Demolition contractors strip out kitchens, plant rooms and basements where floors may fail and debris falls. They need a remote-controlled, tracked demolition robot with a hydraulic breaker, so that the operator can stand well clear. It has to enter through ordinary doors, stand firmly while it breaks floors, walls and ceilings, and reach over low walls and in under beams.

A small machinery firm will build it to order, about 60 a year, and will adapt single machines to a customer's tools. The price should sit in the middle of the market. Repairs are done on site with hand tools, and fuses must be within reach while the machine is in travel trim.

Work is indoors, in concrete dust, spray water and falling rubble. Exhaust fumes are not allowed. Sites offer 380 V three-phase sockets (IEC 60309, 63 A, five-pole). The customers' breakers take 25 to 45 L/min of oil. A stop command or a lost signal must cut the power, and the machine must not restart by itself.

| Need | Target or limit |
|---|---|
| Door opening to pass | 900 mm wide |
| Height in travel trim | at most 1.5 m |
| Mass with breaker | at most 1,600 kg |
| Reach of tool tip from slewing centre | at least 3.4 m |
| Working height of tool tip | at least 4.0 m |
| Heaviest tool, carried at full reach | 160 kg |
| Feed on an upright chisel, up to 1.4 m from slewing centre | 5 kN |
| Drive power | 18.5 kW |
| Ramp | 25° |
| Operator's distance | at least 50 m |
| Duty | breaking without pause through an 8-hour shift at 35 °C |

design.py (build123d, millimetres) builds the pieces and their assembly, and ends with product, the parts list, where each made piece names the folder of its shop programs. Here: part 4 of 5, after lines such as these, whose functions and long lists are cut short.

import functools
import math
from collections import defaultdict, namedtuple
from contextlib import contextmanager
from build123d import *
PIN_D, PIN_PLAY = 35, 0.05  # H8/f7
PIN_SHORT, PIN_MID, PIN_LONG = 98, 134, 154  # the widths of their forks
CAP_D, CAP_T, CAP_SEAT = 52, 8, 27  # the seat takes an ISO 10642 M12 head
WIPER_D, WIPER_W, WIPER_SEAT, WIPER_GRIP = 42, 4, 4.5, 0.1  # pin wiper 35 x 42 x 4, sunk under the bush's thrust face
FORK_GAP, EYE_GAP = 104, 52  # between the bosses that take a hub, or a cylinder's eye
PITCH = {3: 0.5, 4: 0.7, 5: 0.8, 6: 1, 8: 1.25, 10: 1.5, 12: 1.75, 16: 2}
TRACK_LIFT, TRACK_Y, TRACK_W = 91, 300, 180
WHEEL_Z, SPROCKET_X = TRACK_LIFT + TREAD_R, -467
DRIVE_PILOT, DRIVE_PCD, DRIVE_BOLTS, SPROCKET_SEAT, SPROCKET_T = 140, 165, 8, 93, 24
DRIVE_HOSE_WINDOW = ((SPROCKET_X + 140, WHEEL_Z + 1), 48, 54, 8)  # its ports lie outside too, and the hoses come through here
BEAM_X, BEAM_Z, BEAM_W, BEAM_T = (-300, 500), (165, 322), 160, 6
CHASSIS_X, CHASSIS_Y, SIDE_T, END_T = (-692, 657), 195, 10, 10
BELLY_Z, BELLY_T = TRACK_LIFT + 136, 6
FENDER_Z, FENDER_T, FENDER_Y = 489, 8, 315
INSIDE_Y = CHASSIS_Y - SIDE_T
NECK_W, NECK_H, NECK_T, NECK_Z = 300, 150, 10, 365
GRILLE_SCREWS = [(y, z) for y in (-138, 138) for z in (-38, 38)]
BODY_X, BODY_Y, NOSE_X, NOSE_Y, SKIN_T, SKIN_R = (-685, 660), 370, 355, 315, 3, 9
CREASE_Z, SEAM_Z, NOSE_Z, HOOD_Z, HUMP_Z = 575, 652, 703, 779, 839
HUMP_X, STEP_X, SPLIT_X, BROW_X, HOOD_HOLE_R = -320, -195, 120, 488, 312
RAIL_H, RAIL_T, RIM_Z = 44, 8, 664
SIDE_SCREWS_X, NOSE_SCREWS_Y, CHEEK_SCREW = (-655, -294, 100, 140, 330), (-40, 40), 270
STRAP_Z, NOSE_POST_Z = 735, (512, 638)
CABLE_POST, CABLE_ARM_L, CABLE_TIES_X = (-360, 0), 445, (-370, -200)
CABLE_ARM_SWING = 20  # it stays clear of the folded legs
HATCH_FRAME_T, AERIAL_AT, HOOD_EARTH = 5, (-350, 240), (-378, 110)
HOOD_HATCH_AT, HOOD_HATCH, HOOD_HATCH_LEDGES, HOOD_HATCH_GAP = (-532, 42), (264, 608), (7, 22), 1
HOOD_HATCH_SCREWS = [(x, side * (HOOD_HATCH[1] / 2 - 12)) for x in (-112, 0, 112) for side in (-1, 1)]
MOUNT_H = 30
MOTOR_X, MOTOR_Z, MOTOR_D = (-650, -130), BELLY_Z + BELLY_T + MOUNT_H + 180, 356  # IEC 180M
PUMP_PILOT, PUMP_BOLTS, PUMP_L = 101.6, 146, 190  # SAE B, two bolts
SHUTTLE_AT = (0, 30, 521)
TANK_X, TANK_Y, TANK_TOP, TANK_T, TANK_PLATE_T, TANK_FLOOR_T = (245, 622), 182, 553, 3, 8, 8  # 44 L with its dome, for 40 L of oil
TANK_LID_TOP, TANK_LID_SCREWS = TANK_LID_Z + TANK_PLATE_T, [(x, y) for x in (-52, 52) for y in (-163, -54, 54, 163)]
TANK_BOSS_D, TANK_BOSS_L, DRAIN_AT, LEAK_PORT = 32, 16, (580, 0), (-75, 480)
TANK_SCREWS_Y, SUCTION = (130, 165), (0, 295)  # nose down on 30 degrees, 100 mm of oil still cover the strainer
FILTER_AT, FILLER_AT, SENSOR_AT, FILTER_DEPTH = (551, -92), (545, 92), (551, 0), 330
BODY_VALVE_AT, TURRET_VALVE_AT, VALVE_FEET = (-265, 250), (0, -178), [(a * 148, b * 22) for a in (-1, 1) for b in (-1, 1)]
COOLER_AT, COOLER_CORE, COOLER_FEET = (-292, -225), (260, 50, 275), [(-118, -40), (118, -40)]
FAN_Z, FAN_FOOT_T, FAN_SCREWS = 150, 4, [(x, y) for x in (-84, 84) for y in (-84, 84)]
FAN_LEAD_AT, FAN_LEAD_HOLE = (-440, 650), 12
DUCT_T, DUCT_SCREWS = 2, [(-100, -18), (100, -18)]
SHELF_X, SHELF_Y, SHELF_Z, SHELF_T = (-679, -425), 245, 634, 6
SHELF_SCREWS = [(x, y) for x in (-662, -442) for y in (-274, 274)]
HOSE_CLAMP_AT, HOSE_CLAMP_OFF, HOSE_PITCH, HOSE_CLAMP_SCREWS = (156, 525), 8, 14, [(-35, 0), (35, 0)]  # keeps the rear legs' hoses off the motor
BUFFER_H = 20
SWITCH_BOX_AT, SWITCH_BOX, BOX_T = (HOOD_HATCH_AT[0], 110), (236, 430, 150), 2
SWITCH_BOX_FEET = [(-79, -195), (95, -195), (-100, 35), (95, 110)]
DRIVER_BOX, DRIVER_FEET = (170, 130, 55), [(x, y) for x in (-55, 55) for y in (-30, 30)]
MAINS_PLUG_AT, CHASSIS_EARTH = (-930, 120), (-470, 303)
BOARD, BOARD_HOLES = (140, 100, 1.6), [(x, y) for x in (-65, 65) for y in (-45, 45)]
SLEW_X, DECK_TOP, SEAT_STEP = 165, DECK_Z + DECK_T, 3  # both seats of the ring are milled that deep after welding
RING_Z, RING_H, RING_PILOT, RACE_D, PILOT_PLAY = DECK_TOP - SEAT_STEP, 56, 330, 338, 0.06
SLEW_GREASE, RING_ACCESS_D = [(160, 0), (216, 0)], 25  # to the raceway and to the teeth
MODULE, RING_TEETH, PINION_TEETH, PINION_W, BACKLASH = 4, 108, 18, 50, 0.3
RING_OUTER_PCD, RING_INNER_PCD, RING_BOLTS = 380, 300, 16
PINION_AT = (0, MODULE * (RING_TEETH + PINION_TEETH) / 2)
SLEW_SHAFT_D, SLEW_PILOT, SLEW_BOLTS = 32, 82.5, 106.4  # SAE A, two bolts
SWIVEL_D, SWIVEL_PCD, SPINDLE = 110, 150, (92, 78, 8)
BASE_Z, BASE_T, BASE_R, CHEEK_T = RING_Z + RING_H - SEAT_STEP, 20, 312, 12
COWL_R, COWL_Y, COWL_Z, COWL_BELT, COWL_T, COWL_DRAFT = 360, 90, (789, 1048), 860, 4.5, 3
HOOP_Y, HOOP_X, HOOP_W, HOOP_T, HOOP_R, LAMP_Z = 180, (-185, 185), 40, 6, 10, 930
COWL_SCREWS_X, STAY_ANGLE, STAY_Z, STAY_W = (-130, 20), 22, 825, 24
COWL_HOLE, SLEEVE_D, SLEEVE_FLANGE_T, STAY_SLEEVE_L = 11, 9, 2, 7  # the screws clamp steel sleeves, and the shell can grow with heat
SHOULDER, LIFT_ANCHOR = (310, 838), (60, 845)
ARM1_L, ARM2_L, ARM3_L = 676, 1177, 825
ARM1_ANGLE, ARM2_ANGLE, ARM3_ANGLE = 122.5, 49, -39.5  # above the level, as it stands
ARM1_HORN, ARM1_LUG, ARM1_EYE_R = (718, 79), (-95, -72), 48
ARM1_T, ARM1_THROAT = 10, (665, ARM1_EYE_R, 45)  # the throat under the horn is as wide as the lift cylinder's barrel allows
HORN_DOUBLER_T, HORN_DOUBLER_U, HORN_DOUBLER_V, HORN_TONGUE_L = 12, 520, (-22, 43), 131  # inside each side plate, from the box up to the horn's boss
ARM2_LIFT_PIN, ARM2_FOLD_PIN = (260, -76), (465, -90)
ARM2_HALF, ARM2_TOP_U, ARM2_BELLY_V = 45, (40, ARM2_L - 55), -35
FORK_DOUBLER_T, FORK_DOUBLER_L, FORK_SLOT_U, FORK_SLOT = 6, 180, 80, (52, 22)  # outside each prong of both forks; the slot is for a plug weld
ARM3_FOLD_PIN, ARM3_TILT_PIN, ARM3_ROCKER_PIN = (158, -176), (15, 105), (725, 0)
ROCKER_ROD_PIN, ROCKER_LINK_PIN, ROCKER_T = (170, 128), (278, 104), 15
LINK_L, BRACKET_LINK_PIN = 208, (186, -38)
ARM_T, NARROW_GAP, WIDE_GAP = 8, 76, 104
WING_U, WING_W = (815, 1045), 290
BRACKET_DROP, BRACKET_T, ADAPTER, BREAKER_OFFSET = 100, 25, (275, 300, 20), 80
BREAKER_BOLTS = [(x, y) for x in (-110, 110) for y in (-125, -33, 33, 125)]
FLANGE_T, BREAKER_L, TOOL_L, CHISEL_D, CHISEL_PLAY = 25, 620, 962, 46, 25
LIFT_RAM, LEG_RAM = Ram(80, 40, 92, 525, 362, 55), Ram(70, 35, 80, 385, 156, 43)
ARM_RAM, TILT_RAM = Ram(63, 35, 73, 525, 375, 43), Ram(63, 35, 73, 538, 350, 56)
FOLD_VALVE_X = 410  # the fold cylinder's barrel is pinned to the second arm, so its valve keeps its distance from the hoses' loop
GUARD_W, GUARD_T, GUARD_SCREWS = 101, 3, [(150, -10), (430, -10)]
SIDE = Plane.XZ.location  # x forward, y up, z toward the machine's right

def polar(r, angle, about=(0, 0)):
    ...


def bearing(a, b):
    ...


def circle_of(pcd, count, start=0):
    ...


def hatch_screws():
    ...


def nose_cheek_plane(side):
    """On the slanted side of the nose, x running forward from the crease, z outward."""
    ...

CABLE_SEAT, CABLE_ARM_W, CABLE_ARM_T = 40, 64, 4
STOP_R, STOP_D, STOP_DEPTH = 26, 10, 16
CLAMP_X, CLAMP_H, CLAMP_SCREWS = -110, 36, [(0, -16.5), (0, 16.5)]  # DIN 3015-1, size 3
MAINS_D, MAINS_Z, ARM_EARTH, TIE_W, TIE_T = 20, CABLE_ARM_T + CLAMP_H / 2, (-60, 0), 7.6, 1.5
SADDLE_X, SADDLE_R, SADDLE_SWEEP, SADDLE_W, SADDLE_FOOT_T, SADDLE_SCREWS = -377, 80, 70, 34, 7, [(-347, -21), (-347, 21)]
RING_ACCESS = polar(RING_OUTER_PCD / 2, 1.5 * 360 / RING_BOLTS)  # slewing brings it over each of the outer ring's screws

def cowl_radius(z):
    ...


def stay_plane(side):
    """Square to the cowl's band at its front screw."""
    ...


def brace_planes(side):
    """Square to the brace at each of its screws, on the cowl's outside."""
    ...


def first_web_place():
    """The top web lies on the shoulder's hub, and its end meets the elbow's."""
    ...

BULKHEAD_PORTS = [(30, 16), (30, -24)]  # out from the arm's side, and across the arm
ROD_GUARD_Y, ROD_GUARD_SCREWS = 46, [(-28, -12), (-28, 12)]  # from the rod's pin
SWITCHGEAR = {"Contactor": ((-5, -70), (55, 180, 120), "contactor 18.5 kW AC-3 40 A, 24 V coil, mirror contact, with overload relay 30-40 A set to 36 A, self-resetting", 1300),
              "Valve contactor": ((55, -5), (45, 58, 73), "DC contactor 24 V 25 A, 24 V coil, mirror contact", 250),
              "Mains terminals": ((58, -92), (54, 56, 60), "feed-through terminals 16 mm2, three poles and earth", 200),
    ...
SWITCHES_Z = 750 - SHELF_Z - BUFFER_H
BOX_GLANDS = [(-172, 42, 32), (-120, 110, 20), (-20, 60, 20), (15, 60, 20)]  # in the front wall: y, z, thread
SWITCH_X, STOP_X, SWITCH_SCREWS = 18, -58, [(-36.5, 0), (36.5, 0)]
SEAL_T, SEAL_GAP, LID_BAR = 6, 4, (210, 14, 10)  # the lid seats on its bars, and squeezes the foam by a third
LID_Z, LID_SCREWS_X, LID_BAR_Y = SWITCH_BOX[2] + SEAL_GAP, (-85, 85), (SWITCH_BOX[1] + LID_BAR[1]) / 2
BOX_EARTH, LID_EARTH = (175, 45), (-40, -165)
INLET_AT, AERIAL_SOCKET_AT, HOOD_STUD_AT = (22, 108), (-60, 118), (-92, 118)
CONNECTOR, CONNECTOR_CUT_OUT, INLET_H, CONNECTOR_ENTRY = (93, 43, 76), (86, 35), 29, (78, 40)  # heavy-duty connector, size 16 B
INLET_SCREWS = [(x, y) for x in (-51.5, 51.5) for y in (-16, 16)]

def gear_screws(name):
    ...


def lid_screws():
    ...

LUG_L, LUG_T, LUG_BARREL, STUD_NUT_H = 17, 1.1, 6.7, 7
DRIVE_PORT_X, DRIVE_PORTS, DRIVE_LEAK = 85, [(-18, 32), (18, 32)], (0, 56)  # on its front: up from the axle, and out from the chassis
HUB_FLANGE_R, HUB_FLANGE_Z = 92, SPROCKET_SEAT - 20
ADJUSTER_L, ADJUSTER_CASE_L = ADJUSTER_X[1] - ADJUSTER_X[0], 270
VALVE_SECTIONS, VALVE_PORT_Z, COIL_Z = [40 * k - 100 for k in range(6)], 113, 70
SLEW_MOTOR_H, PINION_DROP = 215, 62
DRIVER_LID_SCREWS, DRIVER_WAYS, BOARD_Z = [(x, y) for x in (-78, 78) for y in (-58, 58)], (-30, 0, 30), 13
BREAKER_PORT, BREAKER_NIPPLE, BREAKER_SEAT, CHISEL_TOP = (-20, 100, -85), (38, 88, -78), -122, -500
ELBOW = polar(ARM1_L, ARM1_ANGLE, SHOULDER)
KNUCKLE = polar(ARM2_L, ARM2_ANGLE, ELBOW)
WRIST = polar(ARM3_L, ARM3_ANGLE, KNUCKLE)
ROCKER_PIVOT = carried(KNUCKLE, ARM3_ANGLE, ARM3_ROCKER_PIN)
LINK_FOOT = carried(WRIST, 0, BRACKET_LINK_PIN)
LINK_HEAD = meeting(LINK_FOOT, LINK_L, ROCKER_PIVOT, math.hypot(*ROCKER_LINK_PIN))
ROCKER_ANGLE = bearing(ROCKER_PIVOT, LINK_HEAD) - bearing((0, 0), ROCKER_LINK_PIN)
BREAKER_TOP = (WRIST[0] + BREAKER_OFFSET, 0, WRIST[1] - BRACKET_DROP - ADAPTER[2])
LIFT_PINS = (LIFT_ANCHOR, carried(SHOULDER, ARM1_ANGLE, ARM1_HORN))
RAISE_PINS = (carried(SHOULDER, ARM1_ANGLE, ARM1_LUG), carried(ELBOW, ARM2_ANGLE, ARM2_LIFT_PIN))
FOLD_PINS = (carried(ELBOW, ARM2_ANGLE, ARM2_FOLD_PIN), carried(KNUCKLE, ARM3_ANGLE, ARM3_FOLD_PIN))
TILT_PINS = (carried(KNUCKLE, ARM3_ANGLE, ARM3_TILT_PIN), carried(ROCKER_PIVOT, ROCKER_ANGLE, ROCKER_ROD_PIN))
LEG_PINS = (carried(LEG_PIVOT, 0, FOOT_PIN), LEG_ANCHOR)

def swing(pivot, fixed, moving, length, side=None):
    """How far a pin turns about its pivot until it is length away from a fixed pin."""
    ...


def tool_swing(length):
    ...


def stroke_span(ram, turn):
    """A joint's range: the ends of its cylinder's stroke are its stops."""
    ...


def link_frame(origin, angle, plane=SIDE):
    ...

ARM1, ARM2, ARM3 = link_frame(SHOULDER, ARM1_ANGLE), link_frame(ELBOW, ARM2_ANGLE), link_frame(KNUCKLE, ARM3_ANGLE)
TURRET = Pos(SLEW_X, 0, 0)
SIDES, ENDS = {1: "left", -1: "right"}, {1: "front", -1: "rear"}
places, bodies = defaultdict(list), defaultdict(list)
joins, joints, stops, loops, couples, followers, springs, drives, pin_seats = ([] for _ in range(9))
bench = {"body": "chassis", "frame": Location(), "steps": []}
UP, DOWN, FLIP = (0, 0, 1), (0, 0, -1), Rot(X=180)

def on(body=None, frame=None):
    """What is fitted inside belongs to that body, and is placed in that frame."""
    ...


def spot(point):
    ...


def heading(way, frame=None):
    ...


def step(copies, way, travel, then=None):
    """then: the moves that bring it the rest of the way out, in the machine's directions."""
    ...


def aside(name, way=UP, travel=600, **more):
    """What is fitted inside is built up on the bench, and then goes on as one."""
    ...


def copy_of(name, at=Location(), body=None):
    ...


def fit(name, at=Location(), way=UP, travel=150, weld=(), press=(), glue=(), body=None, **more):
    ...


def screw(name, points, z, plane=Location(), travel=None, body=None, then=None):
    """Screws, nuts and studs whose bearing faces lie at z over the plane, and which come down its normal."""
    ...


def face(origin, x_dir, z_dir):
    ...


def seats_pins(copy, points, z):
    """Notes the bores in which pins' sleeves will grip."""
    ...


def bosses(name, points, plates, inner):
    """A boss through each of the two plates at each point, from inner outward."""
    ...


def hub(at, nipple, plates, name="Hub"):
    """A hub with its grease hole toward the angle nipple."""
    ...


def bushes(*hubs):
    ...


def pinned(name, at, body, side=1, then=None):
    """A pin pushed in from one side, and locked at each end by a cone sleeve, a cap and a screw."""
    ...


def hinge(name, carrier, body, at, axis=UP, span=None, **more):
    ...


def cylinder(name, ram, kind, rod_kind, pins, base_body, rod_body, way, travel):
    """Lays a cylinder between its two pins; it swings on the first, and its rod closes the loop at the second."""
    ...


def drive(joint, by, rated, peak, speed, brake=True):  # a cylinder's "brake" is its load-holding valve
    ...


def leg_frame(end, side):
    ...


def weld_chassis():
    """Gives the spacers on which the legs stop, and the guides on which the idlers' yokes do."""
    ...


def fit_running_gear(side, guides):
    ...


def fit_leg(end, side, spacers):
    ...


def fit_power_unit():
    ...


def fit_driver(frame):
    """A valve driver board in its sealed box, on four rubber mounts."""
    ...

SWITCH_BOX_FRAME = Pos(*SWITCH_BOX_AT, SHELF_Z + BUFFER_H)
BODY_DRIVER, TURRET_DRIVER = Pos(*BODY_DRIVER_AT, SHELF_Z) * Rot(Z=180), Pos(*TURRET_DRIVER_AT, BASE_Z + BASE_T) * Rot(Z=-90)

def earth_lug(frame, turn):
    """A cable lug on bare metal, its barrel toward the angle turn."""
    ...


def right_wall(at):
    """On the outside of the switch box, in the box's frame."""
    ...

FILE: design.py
def fit_controls():
    earth_lug(Pos(*CHASSIS_EARTH, FENDER_Z), 0)
    screw("Screw ISO7380 M6x10", [CHASSIS_EARTH], FENDER_Z + LUG_T)
    with aside("shelf", UP, 300):
        shelf = fit("Shelf")
        fit("Duct wall", way=(0, -1, 0), weld=[shelf])
        screw("Duct grommet", [FAN_LEAD_AT], SHELF_Y + SHELF_T / 2 + DUCT_T, Plane.XZ.location, 10)
    screw("Screw ISO4762 M8x16", SHELF_SCREWS, FENDER_Z + SHELF_T, travel=300)
    fit_driver(BODY_DRIVER)
    with on(frame=SWITCH_BOX_FRAME):
        screw("Box mount", SWITCH_BOX_FEET, -BUFFER_H, travel=15)
        with aside("switch box", UP, 200):
            box = fit("Switch box")  # its corners are welded tight
            for side in SIDES:
                fit("Lid bar", Pos(0, side * LID_BAR_Y, LID_Z - LID_BAR[2]), (0, side, 0), 30, weld=[box])
            studs = [copy_of("Clinch stud", Pos(*p)) for name in SWITCHGEAR for p in gear_screws(name)]
            step(studs, DOWN, 15)
            joins.extend([stud, box, "press"] for stud in studs)
            fit("Mains inlet", right_wall(INLET_AT), (0, -1, 0), 20)
            screw("Screw ISO7380 M4x12", INLET_SCREWS, 4, right_wall(INLET_AT))
            screw("Nut ISO10511 M4", INLET_SCREWS, BOX_T, right_wall(INLET_AT) * FLIP, 10)
        screw("Screw ISO7380 M6x10", SWITCH_BOX_FEET, BOX_T, travel=160)
        for across, up, thread in BOX_GLANDS:
            wall = face((SWITCH_BOX[0] / 2, across, up), (0, 1, 0), (1, 0, 0))
            screw(f"Gland M{thread}", [(0, 0)], 0, wall, 12)
            screw(f"Gland nut M{thread}", [(0, 0)], BOX_T, wall * FLIP, 10)
        wall = face((SWITCH_BOX[0] / 2, *BOX_EARTH), (0, 1, 0), (1, 0, 0))
        earth_lug(wall, -90)
        screw("Screw ISO7380 M6x16", [(0, 0)], LUG_T, wall)
        earth_lug(wall * FLIP * Pos(Z=BOX_T), -90)
        screw("Nut ISO7040 M6", [(0, 0)], BOX_T + LUG_T, wall * FLIP, 12)
        screw("Screw ISO7380 M6x20", [(0, 0)], BOX_T, right_wall(HOOD_STUD_AT) * FLIP)
        screw("Nut ISO7040 M6", [(0, 0)], 0, right_wall(HOOD_STUD_AT), 20)
        for name, (at, *_) in SWITCHGEAR.items():
            fit(name, Pos(*at, BOX_T), UP, 160)
            screw("Nut ISO10511 M4", gear_screws(name), BOX_T + 4, travel=20)
        switch, stop = (face((x, SWITCH_BOX[1] / 2, SWITCHES_Z), (-1, 0, 0), (0, 1, 0)) for x in (SWITCH_X, STOP_X))
        screw("Stop button", [(0, 0)], 0, stop, 60)
        screw("Stop button nut", [(0, 0)], BOX_T, stop * FLIP, 60)
        fit("Main switch", switch, (0, 1, 0), 70)
        screw("Screw ISO7380 M4x12", SWITCH_SCREWS, 4, switch)
        screw("Nut ISO10511 M4", SWITCH_SCREWS, BOX_T, switch * FLIP, 10)
        screw("Aerial socket", [(0, 0)], 0, right_wall(AERIAL_SOCKET_AT), 35, then=[[0, 0, 200]])
        screw("Aerial nut", [(0, 0)], BOX_T, right_wall(AERIAL_SOCKET_AT) * FLIP, 15, then=[[0, 0, 200]])


def fit_through_hatch():
    """With the hood on: its earth lead, aerial and mains cable are connected, and box and hatch are shut."""
    under_arm = [[0, 800, 0]]  # lid and hatch slide in sideways, under the cable arm
    with on(frame=SWITCH_BOX_FRAME):
        stud, out = right_wall(HOOD_STUD_AT) * Pos(Z=STUD_NUT_H), [[0, 0, 200]]
        screw("Earth lug", [(0, 0)], 0, stud * Rot(Z=-90), 14, then=out)
        screw("Nut ISO7040 M6", [(0, 0)], LUG_T, stud, 14, then=out)
        fit("Mains connector", right_wall(INLET_AT) * Pos(Z=INLET_H), (0, -1, 0), 27, then=out)
        with aside("lid", UP, 12, then=[[0, -20, 0], [0, 0, 39], *under_arm]):
            lid = fit("Switch box lid", Pos(Z=LID_Z))
            fit("Lid seal", Pos(Z=LID_Z), DOWN, 30, glue=[lid])
            under = Pos(*LID_EARTH, LID_Z) * FLIP
            screw("Screw ISO7380 M6x12", [LID_EARTH], LID_Z + BOX_T)
            earth_lug(under, -90)
            screw("Nut ISO7040 M6", [(0, 0)], LUG_T, under, 12)
        screw("Screw ISO7380 M4x10", lid_screws(), LID_Z + BOX_T, travel=60)
    with on(frame=Pos(*HOOD_HATCH_AT, HUMP_Z - SKIN_T)):
        fit("Hood hatch", travel=10, then=under_arm)
        screw("Screw ISO7380 M6x10", HOOD_HATCH_SCREWS, SKIN_T)


def fit_turret():
    floor = BASE_Z + BASE_T
    with on(frame=TURRET):
        step([copy_of("Swivel body", Pos(Z=DECK_TOP)), copy_of("Swivel spindle", Pos(Z=DECK_TOP), "turret")], UP, 200)
        screw("Screw ISO4762 M10x30", circle_of(SWIVEL_PCD, 4, 45), DECK_TOP + 12)
        ring = copy_of("Slew ring outer", Pos(Z=RING_Z))
        step([ring, copy_of("Slew ring inner", Pos(Z=RING_Z), "turret")], UP, 250)
        screw("Screw ISO4762 M12x50", circle_of(RING_OUTER_PCD, RING_BOLTS, 180 / RING_BOLTS), RING_Z + 32, travel=65)
    with on("turret", TURRET):
        with aside("turret frame", UP, 300):
            base = fit("Turret base", Pos(Z=BASE_Z))
            fit("Turret skirt", Pos(Z=floor) * Rot(Z=180), weld=[base])
            with on(frame=SIDE):
                cheeks = [fit("Turret cheek", Pos(Z=side * (FORK_GAP + CHEEK_T) / 2), (0, 1, 0), 300, weld=[base]) for side in (-1, 1)]
                fit("Turret rib", Pos(75, floor + 65), (-1, 0, 0), weld=[base, *cheeks])
                bosses("Shoulder boss", [SHOULDER], cheeks, FORK_GAP / 2)
                bosses("Anchor boss", [LIFT_ANCHOR], cheeks, EYE_GAP / 2)
            for side in SIDES:
                hoop = fit("Cowl hoop", Pos(0, side * HOOP_Y), weld=[base])
                fit("Cowl stay", Pos(Z=STAY_Z) * Rot(X=90 - 90 * side), (1, 0, 0), weld=[hoop])
                fit(SIDES[side].capitalize() + " cowl brace", way=(-1, 0, 0), weld=[hoop])
        screw("Screw ISO4762 M12x45", circle_of(RING_INNER_PCD, RING_BOLTS, 180 / RING_BOLTS), floor)
        screw("Grease nipple", SLEW_GREASE, floor, travel=8)
        fit("Blanking plug", Pos(*RING_ACCESS, floor), travel=15, press=[base])
        with on("slew pinion", TURRET * Pos(*PINION_AT, floor)):
            with aside("slew drive", UP, 300):
                motor = [copy_of("Slew motor", body="turret"), copy_of("Slew shaft")]
                step(motor, UP, 100)
                fit("Key", Pos(SLEW_SHAFT_D / 2 - 5, 0, PINION_W / 2 - PINION_DROP), (1, 0, 0), 15, press=motor[1:])
                pinion = fit("Pinion", Pos(Z=-PINION_DROP), DOWN, 60)
                screw("Pin cap", [(0, 0)], PINION_DROP, FLIP, 10)
                screw("Screw ISO10642 M12x30", [(0, 0)], PINION_DROP + CAP_T, FLIP)
            screw("Screw ISO4762 M12x35", [(side * SLEW_BOLTS / 2, 0) for side in SIDES], 14, body="turret")
        fit("Valve bank", Pos(*TURRET_VALVE_AT, floor), UP, 150, then=[[0, -400, 0]])
        screw("Screw ISO4762 M8x20", VALVE_FEET, floor + 10, Pos(*TURRET_VALVE_AT), 150, then=[[0, -400, 0]])
        fit_driver(TURRET_DRIVER)
        for side in SIDES:
            leg = face((HOOP_X[1], side * HOOP_Y, LAMP_Z), (0, 1, 0), (1, 0, 0))
            screw("Work lamp", [(0, 0)], HOOP_T / 2, leg, 25)
            screw("Nut ISO7040 M8", [(0, 0)], HOOP_T / 2, leg * FLIP, 16)
        hinge("slew", "chassis", "turret", (0, 0, RING_Z), span=[-180, 180])  # the swivel lets it turn on without end
        hinge("slew pinion", "turret", "slew pinion", (*PINION_AT, RING_Z))
    couples.append({"follows": "slew pinion", "drive": "slew", "ratio": RING_TEETH / PINION_TEETH, "between": [pinion, ring]})
    drive("slew", motor, 2200, 2400, 30)  # 200 cm3 through 6:1, its cross-port valves set to 140 bar


def fit_cowls():
    with on("turret", TURRET):
        for side in SIDES:
            fit(SIDES[side].capitalize() + " cowl", way=(0, side, 0.3), travel=300)
            for name, points, z, plane in (("Hoop sleeve", [(x, side * HOOP_Y) for x in COWL_SCREWS_X], COWL_Z[1], Plane.XY),
                                           ("Stay sleeve", [(0, 0)], cowl_radius(STAY_Z - STAY_W / 2), stay_plane(side)),
                                           *[("Stay sleeve", [(0, 0)], 0, plane) for plane in brace_planes(side)]):
                screw(name, points, z, plane.location, 10)
                screw("Screw ISO7380 M6x16", points, z + SLEEVE_FLANGE_T, plane.location)


def fit_hood():
    with aside("rear hood", UP, 6, then=[[-145, 0, 0], [0, 0, 200], [-900, 0, 0]]):  # unplugged through its hatch, it comes off with the cowls in place
        top = fit("Rear hood")
        for side in SIDES:
            wall = fit(SIDES[side].capitalize() + " hood side", way=(0, side, 0), weld=[top])
            fit("Hood tab", face((SPLIT_X + 14, side * (BODY_Y - SKIN_T), STRAP_Z), UP, (0, -side, 0)), (0, -side, 0), weld=[wall])
        frame = fit("Hatch frame", Pos(Z=HUMP_Z - SKIN_T - HATCH_FRAME_T), DOWN, 30, weld=[top])
        post = fit("Cable post", Pos(*CABLE_POST, HUMP_Z), weld=[top, frame])
        screw("Aerial", [AERIAL_AT], HUMP_Z, travel=15)
        screw("Aerial nut", [(0, 0)], SKIN_T, Pos(*AERIAL_AT, HUMP_Z) * FLIP, 15)
        slope = face((HUMP_X, 0, HUMP_Z), (STEP_X - HUMP_X, 0, HOOD_Z - HUMP_Z), (HUMP_Z - HOOD_Z, 0, STEP_X - HUMP_X))
        screw("Grommet", [(52, 0)], 0, slope, 20)
        over, under = Pos(*HOOD_EARTH, HUMP_Z), Pos(*HOOD_EARTH, HUMP_Z - SKIN_T - HATCH_FRAME_T) * FLIP
        earth_lug(over, -90)
        screw("Screw ISO7380 M6x20", [(0, 0)], LUG_T, over)
        earth_lug(under, 90)
        screw("Nut ISO7040 M6", [(0, 0)], LUG_T, under, 12)
    with aside("front hood", (1, 0, 0), 700):
        top = fit("Front hood")
        for side in SIDES:
            fit(SIDES[side].capitalize() + " nose side", way=(0, side, 0), weld=[top])
    for side in SIDES:
        wall = face((0, 0, 0), (-side, 0, 0), (0, side, 0))
        screw("Screw ISO7380 M8x12", [(-side * x, RIM_Z) for x in SIDE_SCREWS_X] + [(-side * (SPLIT_X + 14), STRAP_Z)], BODY_Y, wall)
        screw("Screw ISO7380 M8x12", [(CHEEK_SCREW, 0)], 0, nose_cheek_plane(side).location)
    screw("Screw ISO7380 M8x12", [(y, RIM_Z) for y in NOSE_SCREWS_Y], BODY_X[1], Plane.YZ.location)
    with on(frame=Pos(*CABLE_POST, HUMP_Z + CABLE_SEAT)):
        stop_pin = fit("Stop pin", Pos(-STOP_R, 0, -STOP_DEPTH), press=[post])
        with aside("cable arm", UP, 150), on("cable arm"):
            arm = fit("Cable arm")
            fit("Cable clamp", Pos(CLAMP_X, 0, CABLE_ARM_T))
            screw("Screw ISO4762 M6x50", CLAMP_SCREWS, CABLE_ARM_T + CLAMP_H, Pos(CLAMP_X, 0))
            screw("Nut ISO7040 M6", CLAMP_SCREWS, 0, Pos(CLAMP_X, 0) * FLIP, 15)
            fit("Cable saddle")
            screw("Screw ISO7380 M6x20", SADDLE_SCREWS, CABLE_ARM_T + SADDLE_FOOT_T)
            screw("Nut ISO7040 M6", SADDLE_SCREWS, 0, FLIP, 15)
            screw("Screw ISO7380 M6x16", [ARM_EARTH], CABLE_ARM_T)
            earth_lug(Pos(*ARM_EARTH) * FLIP, -90)
            screw("Nut ISO7040 M6", [ARM_EARTH], LUG_T, FLIP, 15)
            for x in CABLE_TIES_X:
                tie = copy_of("Cable tie", Pos(x, 0))
                bench["steps"].append({"put": [tie], "in_place": "tied"})
                joins.append([tie, arm, "tie"])
        screw("Pin cap", [(0, 0)], CABLE_ARM_T + 0.4, travel=60)
        screw("Screw ISO10642 M12x30", [(0, 0)], CABLE_ARM_T + 0.4 + CAP_T, travel=70)
        hinge("cable arm", "chassis", "cable arm", (0, 0, 0), span=[-CABLE_ARM_SWING, CABLE_ARM_SWING], holds_by="load")  # it follows the trailing cable
        stops.extend({"joint": "cable arm", "at": side * CABLE_ARM_SWING, "between": [arm, stop_pin]} for side in SIDES)
    fit_through_hatch()


ARM1_LOOP, ARM2_LOOP, BRACKET_U = (445, 5), (285, 0), 835


def first_arm_side(side, plates, doublers):
    """A side plate, with its horn's doubler welded on while it lies flat."""
    with aside(SIDES[-side] + " first arm side", UP, 150):
        plates.append(fit("First arm side", Pos(Z=side * (NARROW_GAP + ARM1_T) / 2)))
        doublers.append(fit("Horn doubler", Pos(Z=side * (NARROW_GAP - HORN_DOUBLER_T) / 2), (0, 0, -side), weld=plates[-1:]))


def hose_loops(at, plates, out):
    for side, plate in zip((-1, 1), plates):
        fit("Hose loop", face((*at, side * out), (0, 1, 0), (-side, 0, 0)) * Rot(X=180), (0, 0, side), weld=[plate])

def fit_arm():
    narrow, wide, along = (NARROW_GAP + ARM_T) / 2, (WIDE_GAP + ARM_T) / 2, (*polar(1, ARM2_ANGLE), 0)
    with on(frame=SIDE):
        with aside("first arm", (0, 1, 0), 300), on("arm 1", ARM1):
            plates, doublers = [], []
            first_arm_side(-1, plates, doublers)
            webs = [fit("First arm top", first_web_place(), weld=plates + doublers), fit("First arm web", Pos(ARM1_L, 0) * Rot(Z=180) * first_web_place(), weld=plates)]
            first_arm_side(1, plates, doublers)
            joins.extend([[plates[1], webs[0], "weld"], [plates[1], webs[1], "weld"], [doublers[1], webs[0], "weld"]])
            hubs = [hub((0, 0), 140, plates + webs), hub((ARM1_L, 0), -20, plates + webs + doublers)]
            horn = bosses("First arm boss", [ARM1_HORN, ARM1_LUG], plates, EYE_GAP / 2)
            joins.extend([doubler, boss_copy, "weld"] for doubler, boss_copy in zip(doublers, horn))
            hose_loops(ARM1_LOOP, plates, NARROW_GAP / 2 + ARM1_T)
            bushes(*hubs)
        pinned("Middle pin", SHOULDER, "turret", -1)
        hinge("arm 1", "turret", "arm 1", SHOULDER, span=stroke_span(LIFT_RAM, lambda length: swing(SHOULDER, *LIFT_PINS, length)))
        pair, link_up = cylinder("lift", LIFT_RAM, "Lift barrel", "Lift rod", LIFT_PINS, "turret", "arm 1", (-1, 0.5, 0), 250)
        pinned("Middle pin", LIFT_PINS[0], "turret", -1)
        pinned("Short pin", LIFT_PINS[1], "arm 1")
        link_up()
        drive("arm 1", pair, 11000, 14000, 20)  # at full reach it pulls 72 kN on 168 mm; the 160 kg tool asks 7 kNm
        with aside("second arm", along, 300), on("arm 2", ARM2):
            plates = [fit("Second arm side", Pos(Z=-wide))]
            webs = [fit("Second arm top", weld=plates)]
            webs.append(fit("Second arm belly", weld=plates + webs))
            plates.append(fit("Second arm side", Pos(Z=wide), weld=webs))
            for name, u, turn in (("Elbow doubler", 0, 0), ("Knuckle doubler", ARM2_L, 180)):
                for side, plate, fork in zip((-1, 1), plates, bosses("Fork boss", [(u, 0)], plates, FORK_GAP / 2)):
                    fit(name, Pos(u, 0, side * (WIDE_GAP / 2 + ARM_T + FORK_DOUBLER_T / 2)) * Rot(Z=turn), (0, 0, side), 30, weld=[plate, fork])
            bosses("Deep boss", [ARM2_LIFT_PIN, ARM2_FOLD_PIN], plates, EYE_GAP / 2)
            wing = fit("Wing", face((sum(WING_U) / 2, ARM2_HALF, 0), (1, 0, 0), (0, 1, 0)), (0, 1, 0), weld=[webs[0], *plates])
            hose_loops(ARM2_LOOP, plates, WIDE_GAP / 2 + ARM_T)
            walls = [face((BRACKET_U, 0, side * (WIDE_GAP / 2 + ARM_T)), (0, 0, side), (-side, 0, 0)) for side in (-1, 1)]
            for side, plate, wall in zip((-1, 1), plates, walls):
                fit("Hose bracket", wall, (0, 0, side), weld=[plate, wing])
            for side in (-1, 1):
                rear = face((BRACKET_U, 0, 0), (0, 1, 0), (-1, 0, 0))
                ports = [(v, -side * (WIDE_GAP / 2 + ARM_T + out)) for out, v in BULKHEAD_PORTS]
                screw("Bulkhead union", ports, 3, rear, 50)
                screw("Tool coupling", [(ports[0][0], -ports[0][1])], 3, rear * FLIP, 40)
                screw("Union nut", [(ports[1][0], -ports[1][1])], 3, rear * FLIP, 40)
        pinned("Middle pin", ELBOW, "arm 2")
        hinge("arm 2", "arm 1", "arm 2", ELBOW, span=stroke_span(ARM_RAM, lambda length: swing(ELBOW, *RAISE_PINS, length)))
        pair, link_up = cylinder("raise", ARM_RAM, "Raise barrel", "Arm rod", RAISE_PINS, "arm 1", "arm 2", (1, 1, 0), 250)
        pinned("Short pin", RAISE_PINS[0], "arm 1", then=[[0, 0, 60], [1200, 0, 0]])
        pinned("Middle pin", RAISE_PINS[1], "arm 2")
        link_up()
        drive("arm 2", pair, 10000, 14000, 20)
        pair, link_up = cylinder("fold", ARM_RAM, "Fold barrel", "Arm rod", FOLD_PINS, "arm 2", "arm 3", (*polar(1, ARM2_ANGLE - 90), 0), 200)
        pinned("Middle pin", FOLD_PINS[0], "arm 2")
        with aside("third arm", along, 300), on("arm 3", ARM3):
            plates = [fit("Third arm side", Pos(Z=-narrow))]
            hubs = [hub((0, 0), -70, plates), hub(ARM3_ROCKER_PIN, -90, plates), hub((ARM3_L, 0), 20, plates)]
            tubes = [copy for copy, _ in hubs]
            webs = [fit("Third arm top", weld=plates + tubes), fit("Third arm belly", weld=plates + tubes[1:]), fit("Third arm rib", Pos(170, -50) * Rot(Z=-58), weld=plates)]
            plates.append(fit("Third arm side", Pos(Z=narrow), weld=webs + tubes))
            bosses("Eye boss", [ARM3_FOLD_PIN, ARM3_TILT_PIN], plates, EYE_GAP / 2)
            bushes(*hubs)
        pinned("Middle pin", KNUCKLE, "arm 2")
        hinge("arm 3", "arm 2", "arm 3", KNUCKLE, span=stroke_span(ARM_RAM, lambda length: swing(KNUCKLE, *FOLD_PINS, length)))
        pinned("Short pin", FOLD_PINS[1], "arm 3")
        link_up()
        drive("arm 3", pair, 6500, 9500, 30)  # the tool asks 2.4 kNm


def fit_tool():
    with on(frame=SIDE):
        pair, link_up = cylinder("tilt", TILT_RAM, "Tilt barrel", "Tilt rod", TILT_PINS, "arm 3", "rocker", (0.5, 1, 0), 200)
        pinned("Short pin", TILT_PINS[0], "arm 3")
        for side in (-1, 1):
            fit("Eye spacer", Pos(*TILT_PINS[1], side * (EYE_GAP / 2 + 0.25)) * Rot(X=90 - 90 * side), (0, 0, side), body="rocker")
            rocker = fit("Rocker", Pos(*ROCKER_PIVOT, side * (FORK_GAP + ROCKER_T) / 2) * Rot(Z=ROCKER_ANGLE), (0, 0, side), body="rocker")
            seats_pins(rocker, [ROCKER_PIVOT, TILT_PINS[1], LINK_HEAD], side * FORK_GAP / 2)
        pinned("Middle pin", ROCKER_PIVOT, "rocker")
        pinned("Middle pin", TILT_PINS[1], "rocker")
        with aside("link", (1, 0, 0), 200), on("link", link_frame(LINK_FOOT, bearing(LINK_FOOT, LINK_HEAD))):
            plates = [fit("Link side", Pos(Z=-32))]
            webs = [fit("Link face", Pos(LINK_L / 2, side * (26 - ARM_T / 2)), weld=plates) for side in (-1, 1)]
            plates.append(fit("Link side", Pos(Z=32), weld=webs))
            hubs = [hub((x, 0), -90, plates + webs) for x in (0, LINK_L)]
            bushes(*hubs)
        pinned("Middle pin", LINK_HEAD, "rocker")
        with aside("breaker", (0, -1, 0), 200), on("tool", Pos(*BREAKER_TOP)):
            plate = fit("Adapter plate")
            for side in SIDES:
                with on(frame=SIDE * Pos(*WRIST, side * (FORK_GAP + BRACKET_T) / 2)):
                    seats_pins(fit("Bracket cheek", way=(0, 1, 0), weld=[plate]), [(0, 0), BRACKET_LINK_PIN], 0)
            hammer = [copy_of("Breaker"), copy_of("Chisel", body="chisel")]
            step([*hammer, copy_of("Chisel bush")], DOWN, 100)
            for name, (x, y, _) in (("Breaker union", BREAKER_PORT), ("Breaker nipple", BREAKER_NIPPLE)):
                screw(name, [(x, side * y) for side in SIDES], BREAKER_SEAT, travel=16)
            screw("Bolt ISO4017 M16x70", BREAKER_BOLTS, ADAPTER[2])
            screw("Nut ISO7040 M16", BREAKER_BOLTS, FLANGE_T, FLIP, 30)
        pinned("Long pin", WRIST, "tool")
        pinned("Long pin", LINK_FOOT, "tool")
        hinge("tool", "arm 3", "tool", WRIST, span=stroke_span(TILT_RAM, tool_swing))
        hinge("rocker", "arm 3", "rocker", ROCKER_PIVOT)
        hinge("link", "rocker", "link", LINK_HEAD)
        loops.append({"between": ["link", "tool"], "at": spot(LINK_FOOT), "axis": heading(UP)})
        link_up()
        drive("tool", pair, 3800, 6000, 50)  # the tool asks 0.7 kNm
    joints.append({"name": "chisel", "type": "slide", "on": "tool", "moves": "chisel", "at": list(BREAKER_TOP), "axis": list(UP), "range": [0, CHISEL_PLAY]})
    drive("chisel", hammer, 10000, 15000, 1500, brake=False)
    with on("tilt rod", link_frame(TILT_PINS[1], bearing(*TILT_PINS))):
        fit("Rod guard", way=(0, 1, 0))
        screw("Screw ISO7380 M6x10", [(z, x) for x, z in ROD_GUARD_SCREWS], ROD_GUARD_Y, Plane.ZX.location)
    with on("tilt barrel", link_frame(TILT_PINS[0], bearing(*TILT_PINS))):
        fit("Barrel guard", way=(0, 1, 0))
        for side in (-1, 1):
            screw("Screw ISO7380 M8x12", [(x, side * y) for x, y in GUARD_SCREWS], GUARD_W / 2, Rot(X=90 - 90 * side))


def build():
    spacers, guides = weld_chassis()
    for side in SIDES:
        fit_running_gear(side, guides[side])
    for end in ENDS:
        for side in SIDES:
            fit_leg(end, side, spacers[end, side])
    for side in SIDES:  # the endless track is levered over the wheels while its adjuster is slack
        bench["steps"].append({"put": [copy_of("Track", SIDE * Pos(SPROCKET_X, WHEEL_Z, -side * TRACK_Y))], "in_place": "wound"})
    fit_power_unit()
    for end in ENDS:
        with on(frame=leg_frame(end, end) * Pos(0, NECK_Z, PIN_SHORT / 2)):
            fit("Grille")
            screw("Screw ISO7380 M6x10", GRILLE_SCREWS, SKIN_T)
    fit_controls()
    fit_turret()
    fit("Belly hatch", Pos(Z=BELLY_Z - SKIN_T), DOWN, 50)
    screw("Screw ISO7380 M6x10", hatch_screws(), SKIN_T - BELLY_Z, FLIP)
    fit_arm()
    fit_cowls()
    fit_hood()
    fit_tool()
    fit("Mains plug", Pos(*MAINS_PLUG_AT, 50) * Rot(X=-90), (-1, 0, 0))


def copies(name, shape):
    return [at * shape for at in places[name]]


S355, BLACK, ORANGE, RED, YELLOW = "structural steel S355", "#17191b paint", "#ee5a2e paint", "#d83f28 paint", "#f0d232 paint"


def made(folder, finish, material=S355):
    return {"folder": folder, "material": material, "finish": finish}


def bought(what, finish, kg, *threads, material="steel"):
    return {"bought": what, "finish": finish, "material": material, "grams": round(kg * 1000), **({"threads": [t for row in threads for t in row]} if threads else {})}


def thread(points, d, start, end, plane=Plane.XY, male=False, pitch=None):
    return [{"male": male, "d": d, "pitch": pitch or PITCH[d], "from": list(plane.from_local_coords((*p, start))), "to": list(plane.from_local_coords((*p, end)))} for p in points]


MIDDLE = [(0, 0)]
LIFT_CYLINDER, ARM_CYLINDER, TILT_CYLINDER, LEG_CYLINDER = (
    f"hydraulic cylinder {ram.bore}/{ram.rod} x {ram.stroke}, 210 bar, eyes with grooved bushes and wipers for 35 mm pins, with load-holding valve" for ram in (LIFT_RAM, ARM_RAM, TILT_RAM, LEG_RAM))
TRAVEL_DRIVE = "hydraulic travel motor with planetary gearbox 30:1, spring brake, face seals and side ports, 900 Nm"
SLEW_RING = "four-point ball slewing bearing, sealed, external gear module 4, 108 teeth"
SLEW_MOTOR = "hydraulic orbital motor 200 cm3 with spring brake and cross-port relief valves"
SWIVEL = "oil swivel, four ways, 16 mm for pressure and 25 mm with two ports for return, 210 bar, with six-way slip ring 24 V 15 A"
BREAKER = "hydraulic breaker with percussion cylinder, 250 J, 25-45 L/min, with 46 mm moil point"
MAINS_COUPLER = "heavy-duty connector set 16 B, 4 + PE, 80 A, 830 V, IP65: bulkhead housing with pins and locking clips, hood with sockets and side gland M32"
ADJUSTER = "grease cylinder track adjuster with recoil pack, 13 kN"
DRIVER_CASE = "die-cast enclosure 170 x 130 x 58, IP66, with six cable glands"
UNITS = {
    "Grease nipple": bought("grease nipple M6, DIN 71412 A, straight", "zinc steel", 0.003, thread(MIDDLE, 6, -5.5, 0, male=True)),
    "Pin wiper": bought(f"pin wiper {PIN_D} x {WIPER_D} x {WIPER_W}, polyurethane lip in a steel case", "black rubber", 0.005, material="TPU"),
    "Stop pin": {"bought": "ISO2338 10x20"},
    "Clinch stud": {"bought": "STUD M4x12"},
    "Key": bought("parallel key DIN 6885 A 10 x 8 x 45", "steel", 0.027),
    **{name: bought(f"flanged compression limiter for M6, 9 x {length}, flange 18", "zinc steel", 0.005) for name, length in (("Hoop sleeve", COWL_T), ("Stay sleeve", STAY_SLEEVE_L))},
    "Bonded seal": bought("bonded seal M8, 8.7 x 14 x 1, nitrile, 400 bar", "zinc steel", 0.001),
    "Guard spring": bought("torsion spring, wire 3, 24 outside, 14 coils, fitted 30 degrees from free", "steel", 0.06, material="stainless spring steel 301"),
    "Cable clamp": bought("pipe clamp DIN 3015-1, 20 mm, with cover plate", "black plastic", 0.06, material="PP"),
    "Hose clamp": bought("line clamp for four 12 mm hoses, with tapped plate M6", "black plastic", 0.08, thread(HOSE_CLAMP_SCREWS, 6, 0, 2 * HOSE_CLAMP_OFF), material="PP"),
    "Cable tie": bought("cable tie 7.6 x 300, weatherproof", "black plastic", 0.004, material="PA6"),
    "Blanking plug": bought(f"rubber blanking plug for a {RING_ACCESS_D} mm hole", "black rubber", 0.01, material="rubber"),
    "Earth lug": bought("crimp ring terminal DIN 46234 6-10", "zinc steel", 0.002, material="copper"),
    "Lid seal": bought("self-adhesive EPDM foam strip 10 x 6, cut to length and joined", "black rubber", 0.012, material="foam"),
    "Aerial": bought("puck antenna 433 MHz, M12 stud, IP67, with plug-in lead", "black plastic", 0.07, thread(MIDDLE, 12, -12, 0, male=True, pitch=1.5), material="ASA"),
    "Aerial nut": bought("lock nut M12 x 1.5", "zinc steel", 0.005, thread(MIDDLE, 12, 0, 5, pitch=1.5)),
    "Leak union": bought("straight union M16 x 1.5 with sealing ring and hose end", "zinc steel", 0.06, thread(MIDDLE, 16, -12, 0, male=True, pitch=1.5)),
    "Washer M10": bought("large washer ISO 7093 M10", "zinc steel", 0.012),
    "Drain plug": bought("screw plug DIN 908 M16 x 1.5 with sealing ring", "zinc steel", 0.025, thread(MIDDLE, 16, -12, 0, male=True, pitch=1.5)),
    "Motor mount": bought("anti-vibration mount A 50 x 30, M10", "black rubber", 0.2, thread(MIDDLE, 10, -20, 0, male=True), thread(MIDDLE, 10, MOUNT_H, MOUNT_H + 32, male=True)),
    "Box mount": bought("anti-vibration mount B 20 x 20, M6", "black rubber", 0.02, thread(MIDDLE, 6, -12, 0, male=True), thread(MIDDLE, 6, BUFFER_H, BUFFER_H - 10)),
    **{f"Gland M{d}": bought(f"cable gland M{d}, IP68", "black plastic", d / 1000, thread(MIDDLE, d, -10, 0, male=True, pitch=1.5), material="PA6") for d in (20, 32)},
    **{f"Gland nut M{d}": bought(f"gland lock nut M{d} x 1.5", "black plastic", d / 5000, thread(MIDDLE, d, 0, 6, pitch=1.5), material="PA6") for d in (20, 32)},
    "Grommet": bought("rubber grommet 34 x 46 x 3", "black rubber", 0.01, material="rubber"),
    "Duct grommet": bought("rubber grommet 6.4 x 12 x 2", "black rubber", 0.001, material="rubber"),
    "Track": bought("rubber track belt 180 x 72 x 37 with steel cords and cores", "black rubber", 36, material="rubber"),
    "Travel motor": bought(TRAVEL_DRIVE, BLACK, 13),
    "Travel hub": bought(TRAVEL_DRIVE, BLACK, 9, thread(circle_of(DRIVE_PCD, DRIVE_BOLTS), 10, SPROCKET_SEAT, HUB_FLANGE_Z)),
    "Sprocket": bought("track sprocket, 12 teeth, 72 pitch, hardened", BLACK, 7.8),
    "Idler": bought("track idler 256 with sealed bearings and axle", BLACK, 9),
    "Idler axle": bought("track idler 256 with sealed bearings and axle", BLACK, 1.7),
    "Roller": bought("track roller 100 with sealed bearings and axle", BLACK, 4),
    "Roller axle": bought("track roller 100 with sealed bearings and axle", BLACK, 0.7, *[thread(MIDDLE, 12, s * (BEAM_W / 2 - BEAM_T), s * (BEAM_W / 2 - BEAM_T - 24)) for s in SIDES]),
    "Track adjuster": bought(ADJUSTER, BLACK, 4.8, thread(MIDDLE, 12, 0, 22)),
    "Adjuster rod": bought(ADJUSTER, "chrome", 1.2, thread(MIDDLE, 12, ADJUSTER_L, ADJUSTER_L - 26)),
    "Leg barrel": bought(LEG_CYLINDER + " and its manual release", BLACK, 6.5),
    "Leg rod": bought(LEG_CYLINDER + " and its manual release", "chrome", 5),
    "Lift barrel": bought(LIFT_CYLINDER, BLACK, 10.5),
    "Lift rod": bought(LIFT_CYLINDER, "chrome", 6.5),
    **{name: bought(ARM_CYLINDER, BLACK, 7.5) for name in ("Raise barrel", "Fold barrel")},
    "Arm rod": bought(ARM_CYLINDER, "chrome", 5),
    "Tilt barrel": bought(TILT_CYLINDER + " and guard pads", BLACK, 7.5, *[thread(GUARD_SCREWS, 8, s * (GUARD_W / 2 - GUARD_T), s * 36) for s in SIDES]),
    "Tilt rod": bought(TILT_CYLINDER + " and guard pads", "chrome", 5, thread([(z, x) for x, z in ROD_GUARD_SCREWS], 6, ROD_GUARD_Y - GUARD_T, 30, Plane.ZX)),
    "Electric motor": bought("three-phase pump motor YYB180M, 18.5 kW, 1470 rpm, 380 V, hollow shaft, with thermistors", "#3f6296 paint", 172,
                             thread([(s * PUMP_BOLTS / 2, 0) for s in SIDES], 12, MOTOR_X[1], MOTOR_X[1] - 25, Plane.YZ), material="cast iron"),
    "Pump": bought("load-sensing axial piston pump 41 cm3, 190 bar, limited to 18.5 kW, SAE B", "dark grey paint", 21,
                   thread([(SHUTTLE_AT[2] - MOTOR_Z, SHUTTLE_AT[0] - MOTOR_X[1])], 12, SHUTTLE_AT[1], SHUTTLE_AT[1] - 14, Plane.YZ, pitch=1.5), material="cast iron"),
    "Shuttle valve": bought("shuttle valve for load signals, 210 bar, M12 x 1.5 stud", "zinc steel", 0.12, thread(MIDDLE, 12, -12, 0, male=True, pitch=1.5)),
    "Suction strainer": bought("flanged suction strainer 100 L/min, with gasket", "zinc steel", 0.9),
    "Return filter": bought("tank-top return filter 10 um, 100 L/min, with outlet tube, blockage switch and gasket", "aluminium", 1.8, material="aluminium"),
    "Filler breather": bought("filler breather with strainer, dipstick and gasket", "black plastic", 0.3, material="PA6"),
    "Oil sensor": bought("oil level and temperature sensor M16 x 1.5, 5 V", "brass", 0.2, thread(MIDDLE, 16, -12, 0, male=True, pitch=1.5), material="brass"),
    "Valve bank": bought("load-sensing proportional valve bank, six sections, coils 20 ohm 0.85 A, relief valve 190 bar, pressure sensor", "#22385e paint", 22, material="cast iron"),
    "Oil cooler": bought("oil cooler 100 L/min with 2 bar bypass valve", "aluminium", 6, thread(DUCT_SCREWS, 6, COOLER_CORE[2], COOLER_CORE[2] - 12),
                         thread([(x, FAN_Z + z) for x, z in FAN_SCREWS], 6, COOLER_CORE[1] / 2, COOLER_CORE[1] / 2 - 12, Plane.XZ), material="aluminium"),
    "Cooler fan": bought("axial fan 24 V 90 W, IP68", "black plastic", 1.5, material="PA6"),
    "Slew ring outer": bought(SLEW_RING, "steel", 17),
    "Slew ring inner": bought(SLEW_RING, "steel", 12, thread(circle_of(RING_INNER_PCD, RING_BOLTS, 180 / RING_BOLTS), 12, RING_H, RING_H - 30)),
    "Swivel body": bought(SWIVEL, "dark grey paint", 9),
    "Swivel spindle": bought(SWIVEL, "steel", 7),
    "Slew motor": bought(SLEW_MOTOR, "dark grey paint", 11, material="cast iron"),
    "Slew shaft": bought(SLEW_MOTOR, "steel", 1, thread(MIDDLE, 12, 0.4 - PINION_DROP, 26 - PINION_DROP)),
    "Work lamp": bought("LED work lamp 24 V 18 W, IP67", "chrome", 0.4, thread(MIDDLE, 8, -18, 0, male=True), material="aluminium"),
    "Driver box": bought(DRIVER_CASE, "aluminium", 0.5, thread(BOARD_HOLES, 3, BOARD_Z, 5), thread(DRIVER_LID_SCREWS, 4, DRIVER_BOX[2], DRIVER_BOX[2] - 12), material="aluminium"),
    "Driver lid": bought("gasketed lid of the " + DRIVER_CASE, "aluminium", 0.18, material="aluminium"),
    **{name: bought(what, "light grey plastic", grams / 1000, material="PC") for name, (_, _, what, grams) in SWITCHGEAR.items()},
    "Stop button": bought("emergency stop button 22 mm, 2 NC, 40 mm head, twist release", "red plastic", 0.05, thread(MIDDLE, 22, -14, 0, male=True, pitch=1.5), material="PA6"),
    "Stop button nut": bought("fixing nut M22 x 1.5", "black plastic", 0.005, thread(MIDDLE, 22, 0, 6, pitch=1.5), material="PA6"),
    "Main switch": bought("lockable reversing main switch 1-0-2, three poles, 63 A, 690 V, front mounting", "yellow plastic", 0.3, material="PA6"),
    "Mains plug": bought("plug IEC 60309, 63 A, 400 V, five poles, IP67", "red plastic", 0.7, material="PA6"),
    "Mains inlet": bought(MAINS_COUPLER, "light grey paint", 0.25, material="aluminium"),
    "Mains connector": bought(MAINS_COUPLER, "light grey paint", 0.35, material="aluminium"),
    "Aerial socket": bought("coaxial bulkhead socket 50 ohm, IP67, with the plug of the aerial's lead", "brass", 0.03, thread(MIDDLE, 12, -12, 0, male=True, pitch=1.5), material="brass"),
    "Bulkhead union": bought("bulkhead union M18 x 1.5 with hose end", "zinc steel", 0.2, thread(MIDDLE, 18, -40, 0, male=True, pitch=1.5)),
    "Union nut": bought("bulkhead lock nut M18 x 1.5", "zinc steel", 0.02, thread(MIDDLE, 18, 0, 8, pitch=1.5)),
    "Tool coupling": bought("flat-face quick coupling ISO 16028 DN12, M18 x 1.5", "zinc steel", 0.45, thread(MIDDLE, 18, 0, 36, pitch=1.5)),
    "Breaker": bought(BREAKER, YELLOW, 106, *[thread([(x, s * y) for s in SIDES], d, BREAKER_SEAT, BREAKER_SEAT - 16, pitch=1.5) for (x, y, _), d in ((BREAKER_PORT, 22), (BREAKER_NIPPLE, 14))]),
    "Breaker union": bought("straight union M22 x 1.5 with sealing ring and hose end", "zinc steel", 0.2, thread(MIDDLE, 22, -14, 0, male=True, pitch=1.5)),
    "Breaker nipple": bought("capped union M14 x 1.5 for water or air", "zinc steel", 0.07, thread(MIDDLE, 14, -14, 0, male=True, pitch=1.5)),
    "Chisel bush": bought(BREAKER, "steel", 2.5),
    "Chisel": bought(BREAKER, "steel", 6),
}

# ================================================================ hoses and cables
RUBBER, SLEEVE, SHEATH, EARTH, STEEL, HERE = "black rubber", "#e2482a rubber", "black plastic", "#9ab82c plastic", "zinc steel", Location()
MAIN_HOSE, RETURN_HOSE = 24, 28  # outside, for bores of 16 and 19: 5 and 3.5 m/s at 60 L/min
WRAP_WIRE, WRAP_PITCH = 2, 14
SPINDLE_Y, SPINDLE_PORTS_X, SPINDLE_PORTS_Z = SPINDLE[1] / 2, (SLEW_X - 22, SLEW_X + 20), 684


def via(body, frame, *points):
    return [(body, (frame * Pos(*p)).position) for p in points]


def fixed(*points):
    return via("chassis", HERE, *points)


def slewing(*points):
    return via("turret", HERE, *points)


def route(d, finish, corners):
    """A hose or cable from port to port, which takes each corner in the widest bend that fits."""
    points = [p for _, p in corners]
    runs = [b - a for a, b in zip(points, points[1:])]
    ways = [run.normalized() for run in runs]
    sharp = [0, *[math.tan(math.radians(a.get_angle(b) / 2)) for a, b in zip(ways, ways[1:])], 0]
    widest = [run.length / max(a + b, 1e-6) for run, a, b in zip(runs, sharp, sharp[1:])]
    stops = [(corners[0][0], points[0], ways[0])]
    for k, (body, point) in enumerate(corners[1:-1], 1):
        back = sharp[k] * min(widest[k - 1], widest[k], 5 * d if body == "chassis" else 25 * d)
        stops += [(body, point - ways[k - 1] * back, ways[k - 1]), (body, point + ways[k] * back, ways[k])]
    stops.append((corners[-1][0], points[-1], ways[-1]))
    kept = [stop for stop, after in zip(stops, stops[1:]) if (after[1] - stop[1]).length > 4] + stops[-1:]
    return {"d": d, "finish": finish, "through": [[body, [round(v, 2) for v in at], [round(v, 4) for v in way]] for body, at, way in kept]}


def supply_hoses():
    face_x, swivel = BODY_VALVE_AT[0] + 140, SWIVEL_D / 2
    flank, cooler_y = COOLER_AT[0] + COOLER_CORE[0] / 2, COOLER_AT[1] + 3
    x, y, z = SHUTTLE_AT
    (rear, front), bank = SPINDLE_PORTS_X, TURRET_VALVE_AT[1] + 35
    return [route(40, RUBBER, fixed((MOTOR_X[1] + PUMP_L, *SUCTION), (TANK_X[0] - 20, *SUCTION))),
            route(MAIN_HOSE, RUBBER, fixed((38, 60, 475), (38, 85, 475), (100, 233, 530), (face_x, 233, 530))),  # pressure
            route(10, RUBBER, fixed((x, y + 36, z), (x, 122, z), (98, 135, 535), (98, 250, 535), (30, 250, 562), (face_x, 250, 562))),  # the two banks' load signals
            route(10, RUBBER, fixed((*polar(swivel, 135, (SLEW_X, 0)), z), (113, 52, z), (x + 11, 52, z))),  # meet in the shuttle valve
            route(MAIN_HOSE, RUBBER, fixed((face_x, 267, 520), (SLEW_X, 267, 520), (SLEW_X, swivel, 520))),  # pressure, on to the swivel
            route(MAIN_HOSE, RUBBER, fixed((face_x - 10, 215, 570), (face_x - 10, 120, 570), (-100, 45, 545), (-100, -70, 545),  # returns, under the slew pinion's path and through the cooler
                                           (flank - 15, -150, 600), (flank - 15, COOLER_AT[1] + COOLER_CORE[1] / 2, 600))),
            route(RETURN_HOSE, RUBBER, fixed((SLEW_X, -swivel, 520), (SLEW_X, cooler_y, 520), (flank, cooler_y, 520))),
            route(RETURN_HOSE, RUBBER, fixed((flank, cooler_y, 558), (-130, cooler_y, 558), (-40, -275, 558), (400, -275, 558), (FILTER_AT[0], -255, TANK_LID_TOP + 40), (FILTER_AT[0], FILTER_AT[1] - 43, TANK_LID_TOP + 40))),
            route(12, RUBBER, fixed((-15, -52, 500), (-15, -82, 530), (60, -82, 530), (130, *LEAK_PORT), (TANK_X[0] - 30, *LEAK_PORT))),  # the pump's leak oil
            *[route(8, RUBBER, fixed(*drive_lead(side, DRIVE_LEAK, -HOSE_PITCH, 62, 238), (-225, side * 62, 238), (-175, side * 62, 260), (-105, side * 62, 260), (-75, side * 160, 264),
                                     (-20, side * 160, 290), (-20, side * 160, 440), (-20, side * 60, 440))) for side in SIDES],  # the travel motors' joins it,
            route(8, RUBBER, slewing((SLEW_X, PINION_AT[1], BASE_Z + BASE_T + SLEW_MOTOR_H), (SLEW_X, PINION_AT[1], 895), (rear, 110, 895), (rear, 110, 698), (rear, SPINDLE_Y, 698))),  # and the slew motor's,
            route(8, RUBBER, fixed((*polar(swivel, 225, (SLEW_X, 0)), 505), (104, -61, 505), (104, -61, 430), (70, -110, 430), (10, -110, 430), (10, -60, 430))),  # by the swivel's fourth way
            # swivel and turret valve turn together, so steel pipes join them, straight under the coils: 20 x 2 for pressure, 28 x 1.5 for return
            *[route(d, STEEL, slewing((at, -SPINDLE_Y, SPINDLE_PORTS_Z), (at, bank, SPINDLE_PORTS_Z))) for d, at in ((20, rear), (28, front))],
            route(8, RUBBER, slewing((SLEW_X, -SPINDLE_Y, 722), (SLEW_X, -75, 722), (33, -75, 722), (33, -103, 722), (33, bank, 722)))]


def drive_lead(side, port, ahead, lane, z):
    """From a travel motor's port forward, in through the chassis side, and down to its lane on the belly."""
    x, y, level = DRIVE_HOSE_WINDOW[0][0] + ahead, side * (CHASSIS_Y + port[1]), WHEEL_Z + port[0]
    return [(SPROCKET_X + DRIVE_PORT_X, y, level), (x, y, level), (x, side * (INSIDE_Y - 10), level), (x, side * 130, z), (x, side * lane, z)]


def work_port(bank, section, row, rise):
    """A valve section's inner (0) or outer (1) port, and the point above it."""
    x, y, z = bank[0] + VALVE_SECTIONS[section], bank[1] + math.copysign(18, bank[1]) * (2 * row - 1), bank[2] + VALVE_PORT_Z
    return [(x, y, z), (x, y, z + rise)]


BODY_BANK, TURRET_BANK = (*BODY_VALVE_AT, FENDER_Z), (SLEW_X, TURRET_VALVE_AT[1], BASE_Z + BASE_T)


def leg_hose(end, side, row):
    leg, beside = f"{ENDS[end]} {SIDES[side]} leg", 30 * (2 * row - 1) * end * side
    port = work_port(BODY_BANK, (side > 0) + 4 * (end > 0), row, (55 if end > 0 < side else 85) + (14 if end > 0 else 24) * row)
    x, _, top = port[1]
    if end > 0:
        lane, z, drop, level = 292 + HOSE_PITCH * row, 560 - 26 * (side > 0) - 13 * row, side * (88 - HOSE_PITCH * row), NECK_Z
        way = [(-70, lane, top), (-10, lane, z), (633, lane, z), (633, drop, z), (633, drop, level)]
    else:  # side by side down the corner of the motor's well, clear of the cowl and its inlet, and across only behind the carrier's plate
        place, gap = 2 * (side > 0) + row, BODY_X[0] + SKIN_T + HOSE_CLAMP_OFF
        lane, level = HOSE_CLAMP_AT[0] + HOSE_PITCH * (place - 1.5), 382 - HOSE_PITCH * place
        drop, turn = lane - 72, x - 25
        way = [(turn, lane, top), (turn, lane, 612), (gap, lane, 612), (gap, lane, level), (gap, drop, level)]
    barrel_frame = link_frame(LEG_PINS[0], bearing(*LEG_PINS), leg_frame(end, side))
    return route(12, RUBBER, fixed(*port, *way) + via("chassis", leg_frame(end, side), (side * drop, level, beside), (268, 383, beside))
                 + via(leg + " barrel", barrel_frame, (440, 5, beside), (375, 56, beside), (320, 56, beside / 2.2), (285, 56, beside / 2.2)))


def track_hose(side, row):
    """Along the belly, under the motor's front feet, and up ahead of the motor."""
    port = work_port(BODY_BANK, 2 + (side < 0), row, 80 + 15 * row)
    x, y, z, lane = -135 - 20 * side, 165 - 9 * side - HOSE_PITCH * row, BELLY_Z + BELLY_T + 7, 90 - HOSE_PITCH * row
    across = -127 - HOSE_PITCH * row
    top = (x if side > 0 else x - 30, y, port[1][2])  # it leans away from the turret's base
    down = [(x, y, z), (-205 + 14 * row, lane, z)] if side > 0 else [(x, y, 580), (across, y, 380), (across, y, z), (across, -lane, z)]
    return route(12, RUBBER, fixed(*port, top, *down, *drive_lead(side, DRIVE_PORTS[row], HOSE_PITCH * (1 - row), lane, z)[::-1]))


def turret_hoses(row):
    across, z = 28 * row - 14, 812 + 26 * row
    lift, lifts = link_frame(LIFT_PINS[0], bearing(*LIFT_PINS)), link_frame(RAISE_PINS[0], bearing(*RAISE_PINS))
    return [route(12, RUBBER, slewing(*work_port(TURRET_BANK, 0, row, z - 763), (-30, -90, z), (-30, 90, z), (60, 296, z), (SLEW_X - 30, 296, z))),
            route(14, RUBBER, slewing(*work_port(TURRET_BANK, 1, row, 115 + 15 * row)) + via("lift barrel", lift, (70, 115, across), (260, 62, across), (395, 62, across))),
            route(12, RUBBER, slewing(*work_port(TURRET_BANK, 2, row, 62), (163 + 14 * row, -60, 825), (163 + 14 * row, 80, 825), (210 + 14 * row, 80, 815), (270, 80, 782 + 14 * row), (408 - 22 * row, 78, 782 + 14 * row))
                  + via("raise barrel", lifts, (90, across, -54), (130, across, -54)))]

def arm_hose(side, lane):
    """From the turret valve through both loops: lane -1 goes to the fold cylinder, 0 to the tilt cylinder, 1 to the breaker."""
    v, out, far = 24 * lane, -side, side > 0
    port = work_port(TURRET_BANK, 4 + lane, 1 - far, 70)
    over = [(172 - 20 * lane, -60, 865 + 20 * lane), (172 - 20 * lane, 80, 865 + 20 * lane), (262, 82, 900 + 25 * lane), (385 - v, 72, 930 + 35 * lane)] if far else [(385 - v, -82, 900 + 40 * lane)]
    free_return = far and lane > 0  # it passes no spool; for a shear or a grab it is moved to its section's second port
    start = [(SPINDLE_PORTS_X[1], SPINDLE_Y, SPINDLE_PORTS_Z + 10), (SPINDLE_PORTS_X[1], 135, SPINDLE_PORTS_Z + 10), (385 - v, 105, 900)] if free_return else port + over
    run = (slewing(*start, (385 - v, side * 75, 1025 - v / 2)) + via("arm 1", ARM1, (350, v - 22, out * 68), (540, v + 28, out * 68), (ARM1_L + 10 + v / 2, 10 + v, out * 110))
           + via("arm 2", ARM2, (170, v, out * 86), (400, v, out * 84)))
    if lane < 0:
        fold_barrel = link_frame(FOLD_PINS[0], bearing(*FOLD_PINS))
        return route(18, RUBBER, run + via("arm 2", ARM2, (640, -50, out * 84)) + via("fold barrel", fold_barrel, (FOLD_VALVE_X - 50, 52, out * 14), (FOLD_VALVE_X, 52, out * 14)))
    wide, union = BULKHEAD_PORTS[1 - lane]
    y = out * (WIDE_GAP / 2 + ARM_T + wide)
    return route(26 if free_return else 18 + 4 * lane, RUBBER, run + via("arm 2", ARM2, (680, union, y), (BRACKET_U - 63, union, y)))


def wire_wrap(hose):
    """A spiral of spring wire guards the hose from the first arm's loop up over the elbow."""
    stops = [(Vector(at), Vector(way)) for body, at, way in hose["through"] if body == "arm 1"][1:]
    r, through = (hose["d"] + WRAP_WIRE) / 2, []
    for (a, into), (b, onward) in zip(stops, stops[1:]):
        run = Edge.make_tangent_arc(a, into, b) if into.get_angle(onward) > 1 else Edge.make_line(a, b)
        quarters = round(4 * run.length / WRAP_PITCH)
        for k in range(quarters):
            along = run % (k / quarters)
            out = along.cross(Vector(0, 1, 0)).normalized().rotate(Axis((0, 0, 0), along), 90 * len(through))
            way = (along.cross(out) * math.tau * r + along * WRAP_PITCH).normalized()
            through.append(["arm 1", [round(v, 2) for v in run @ (k / quarters) + out * r], [round(v, 4) for v in way]])
    return {"d": WRAP_WIRE, "finish": STEEL, "through": through}
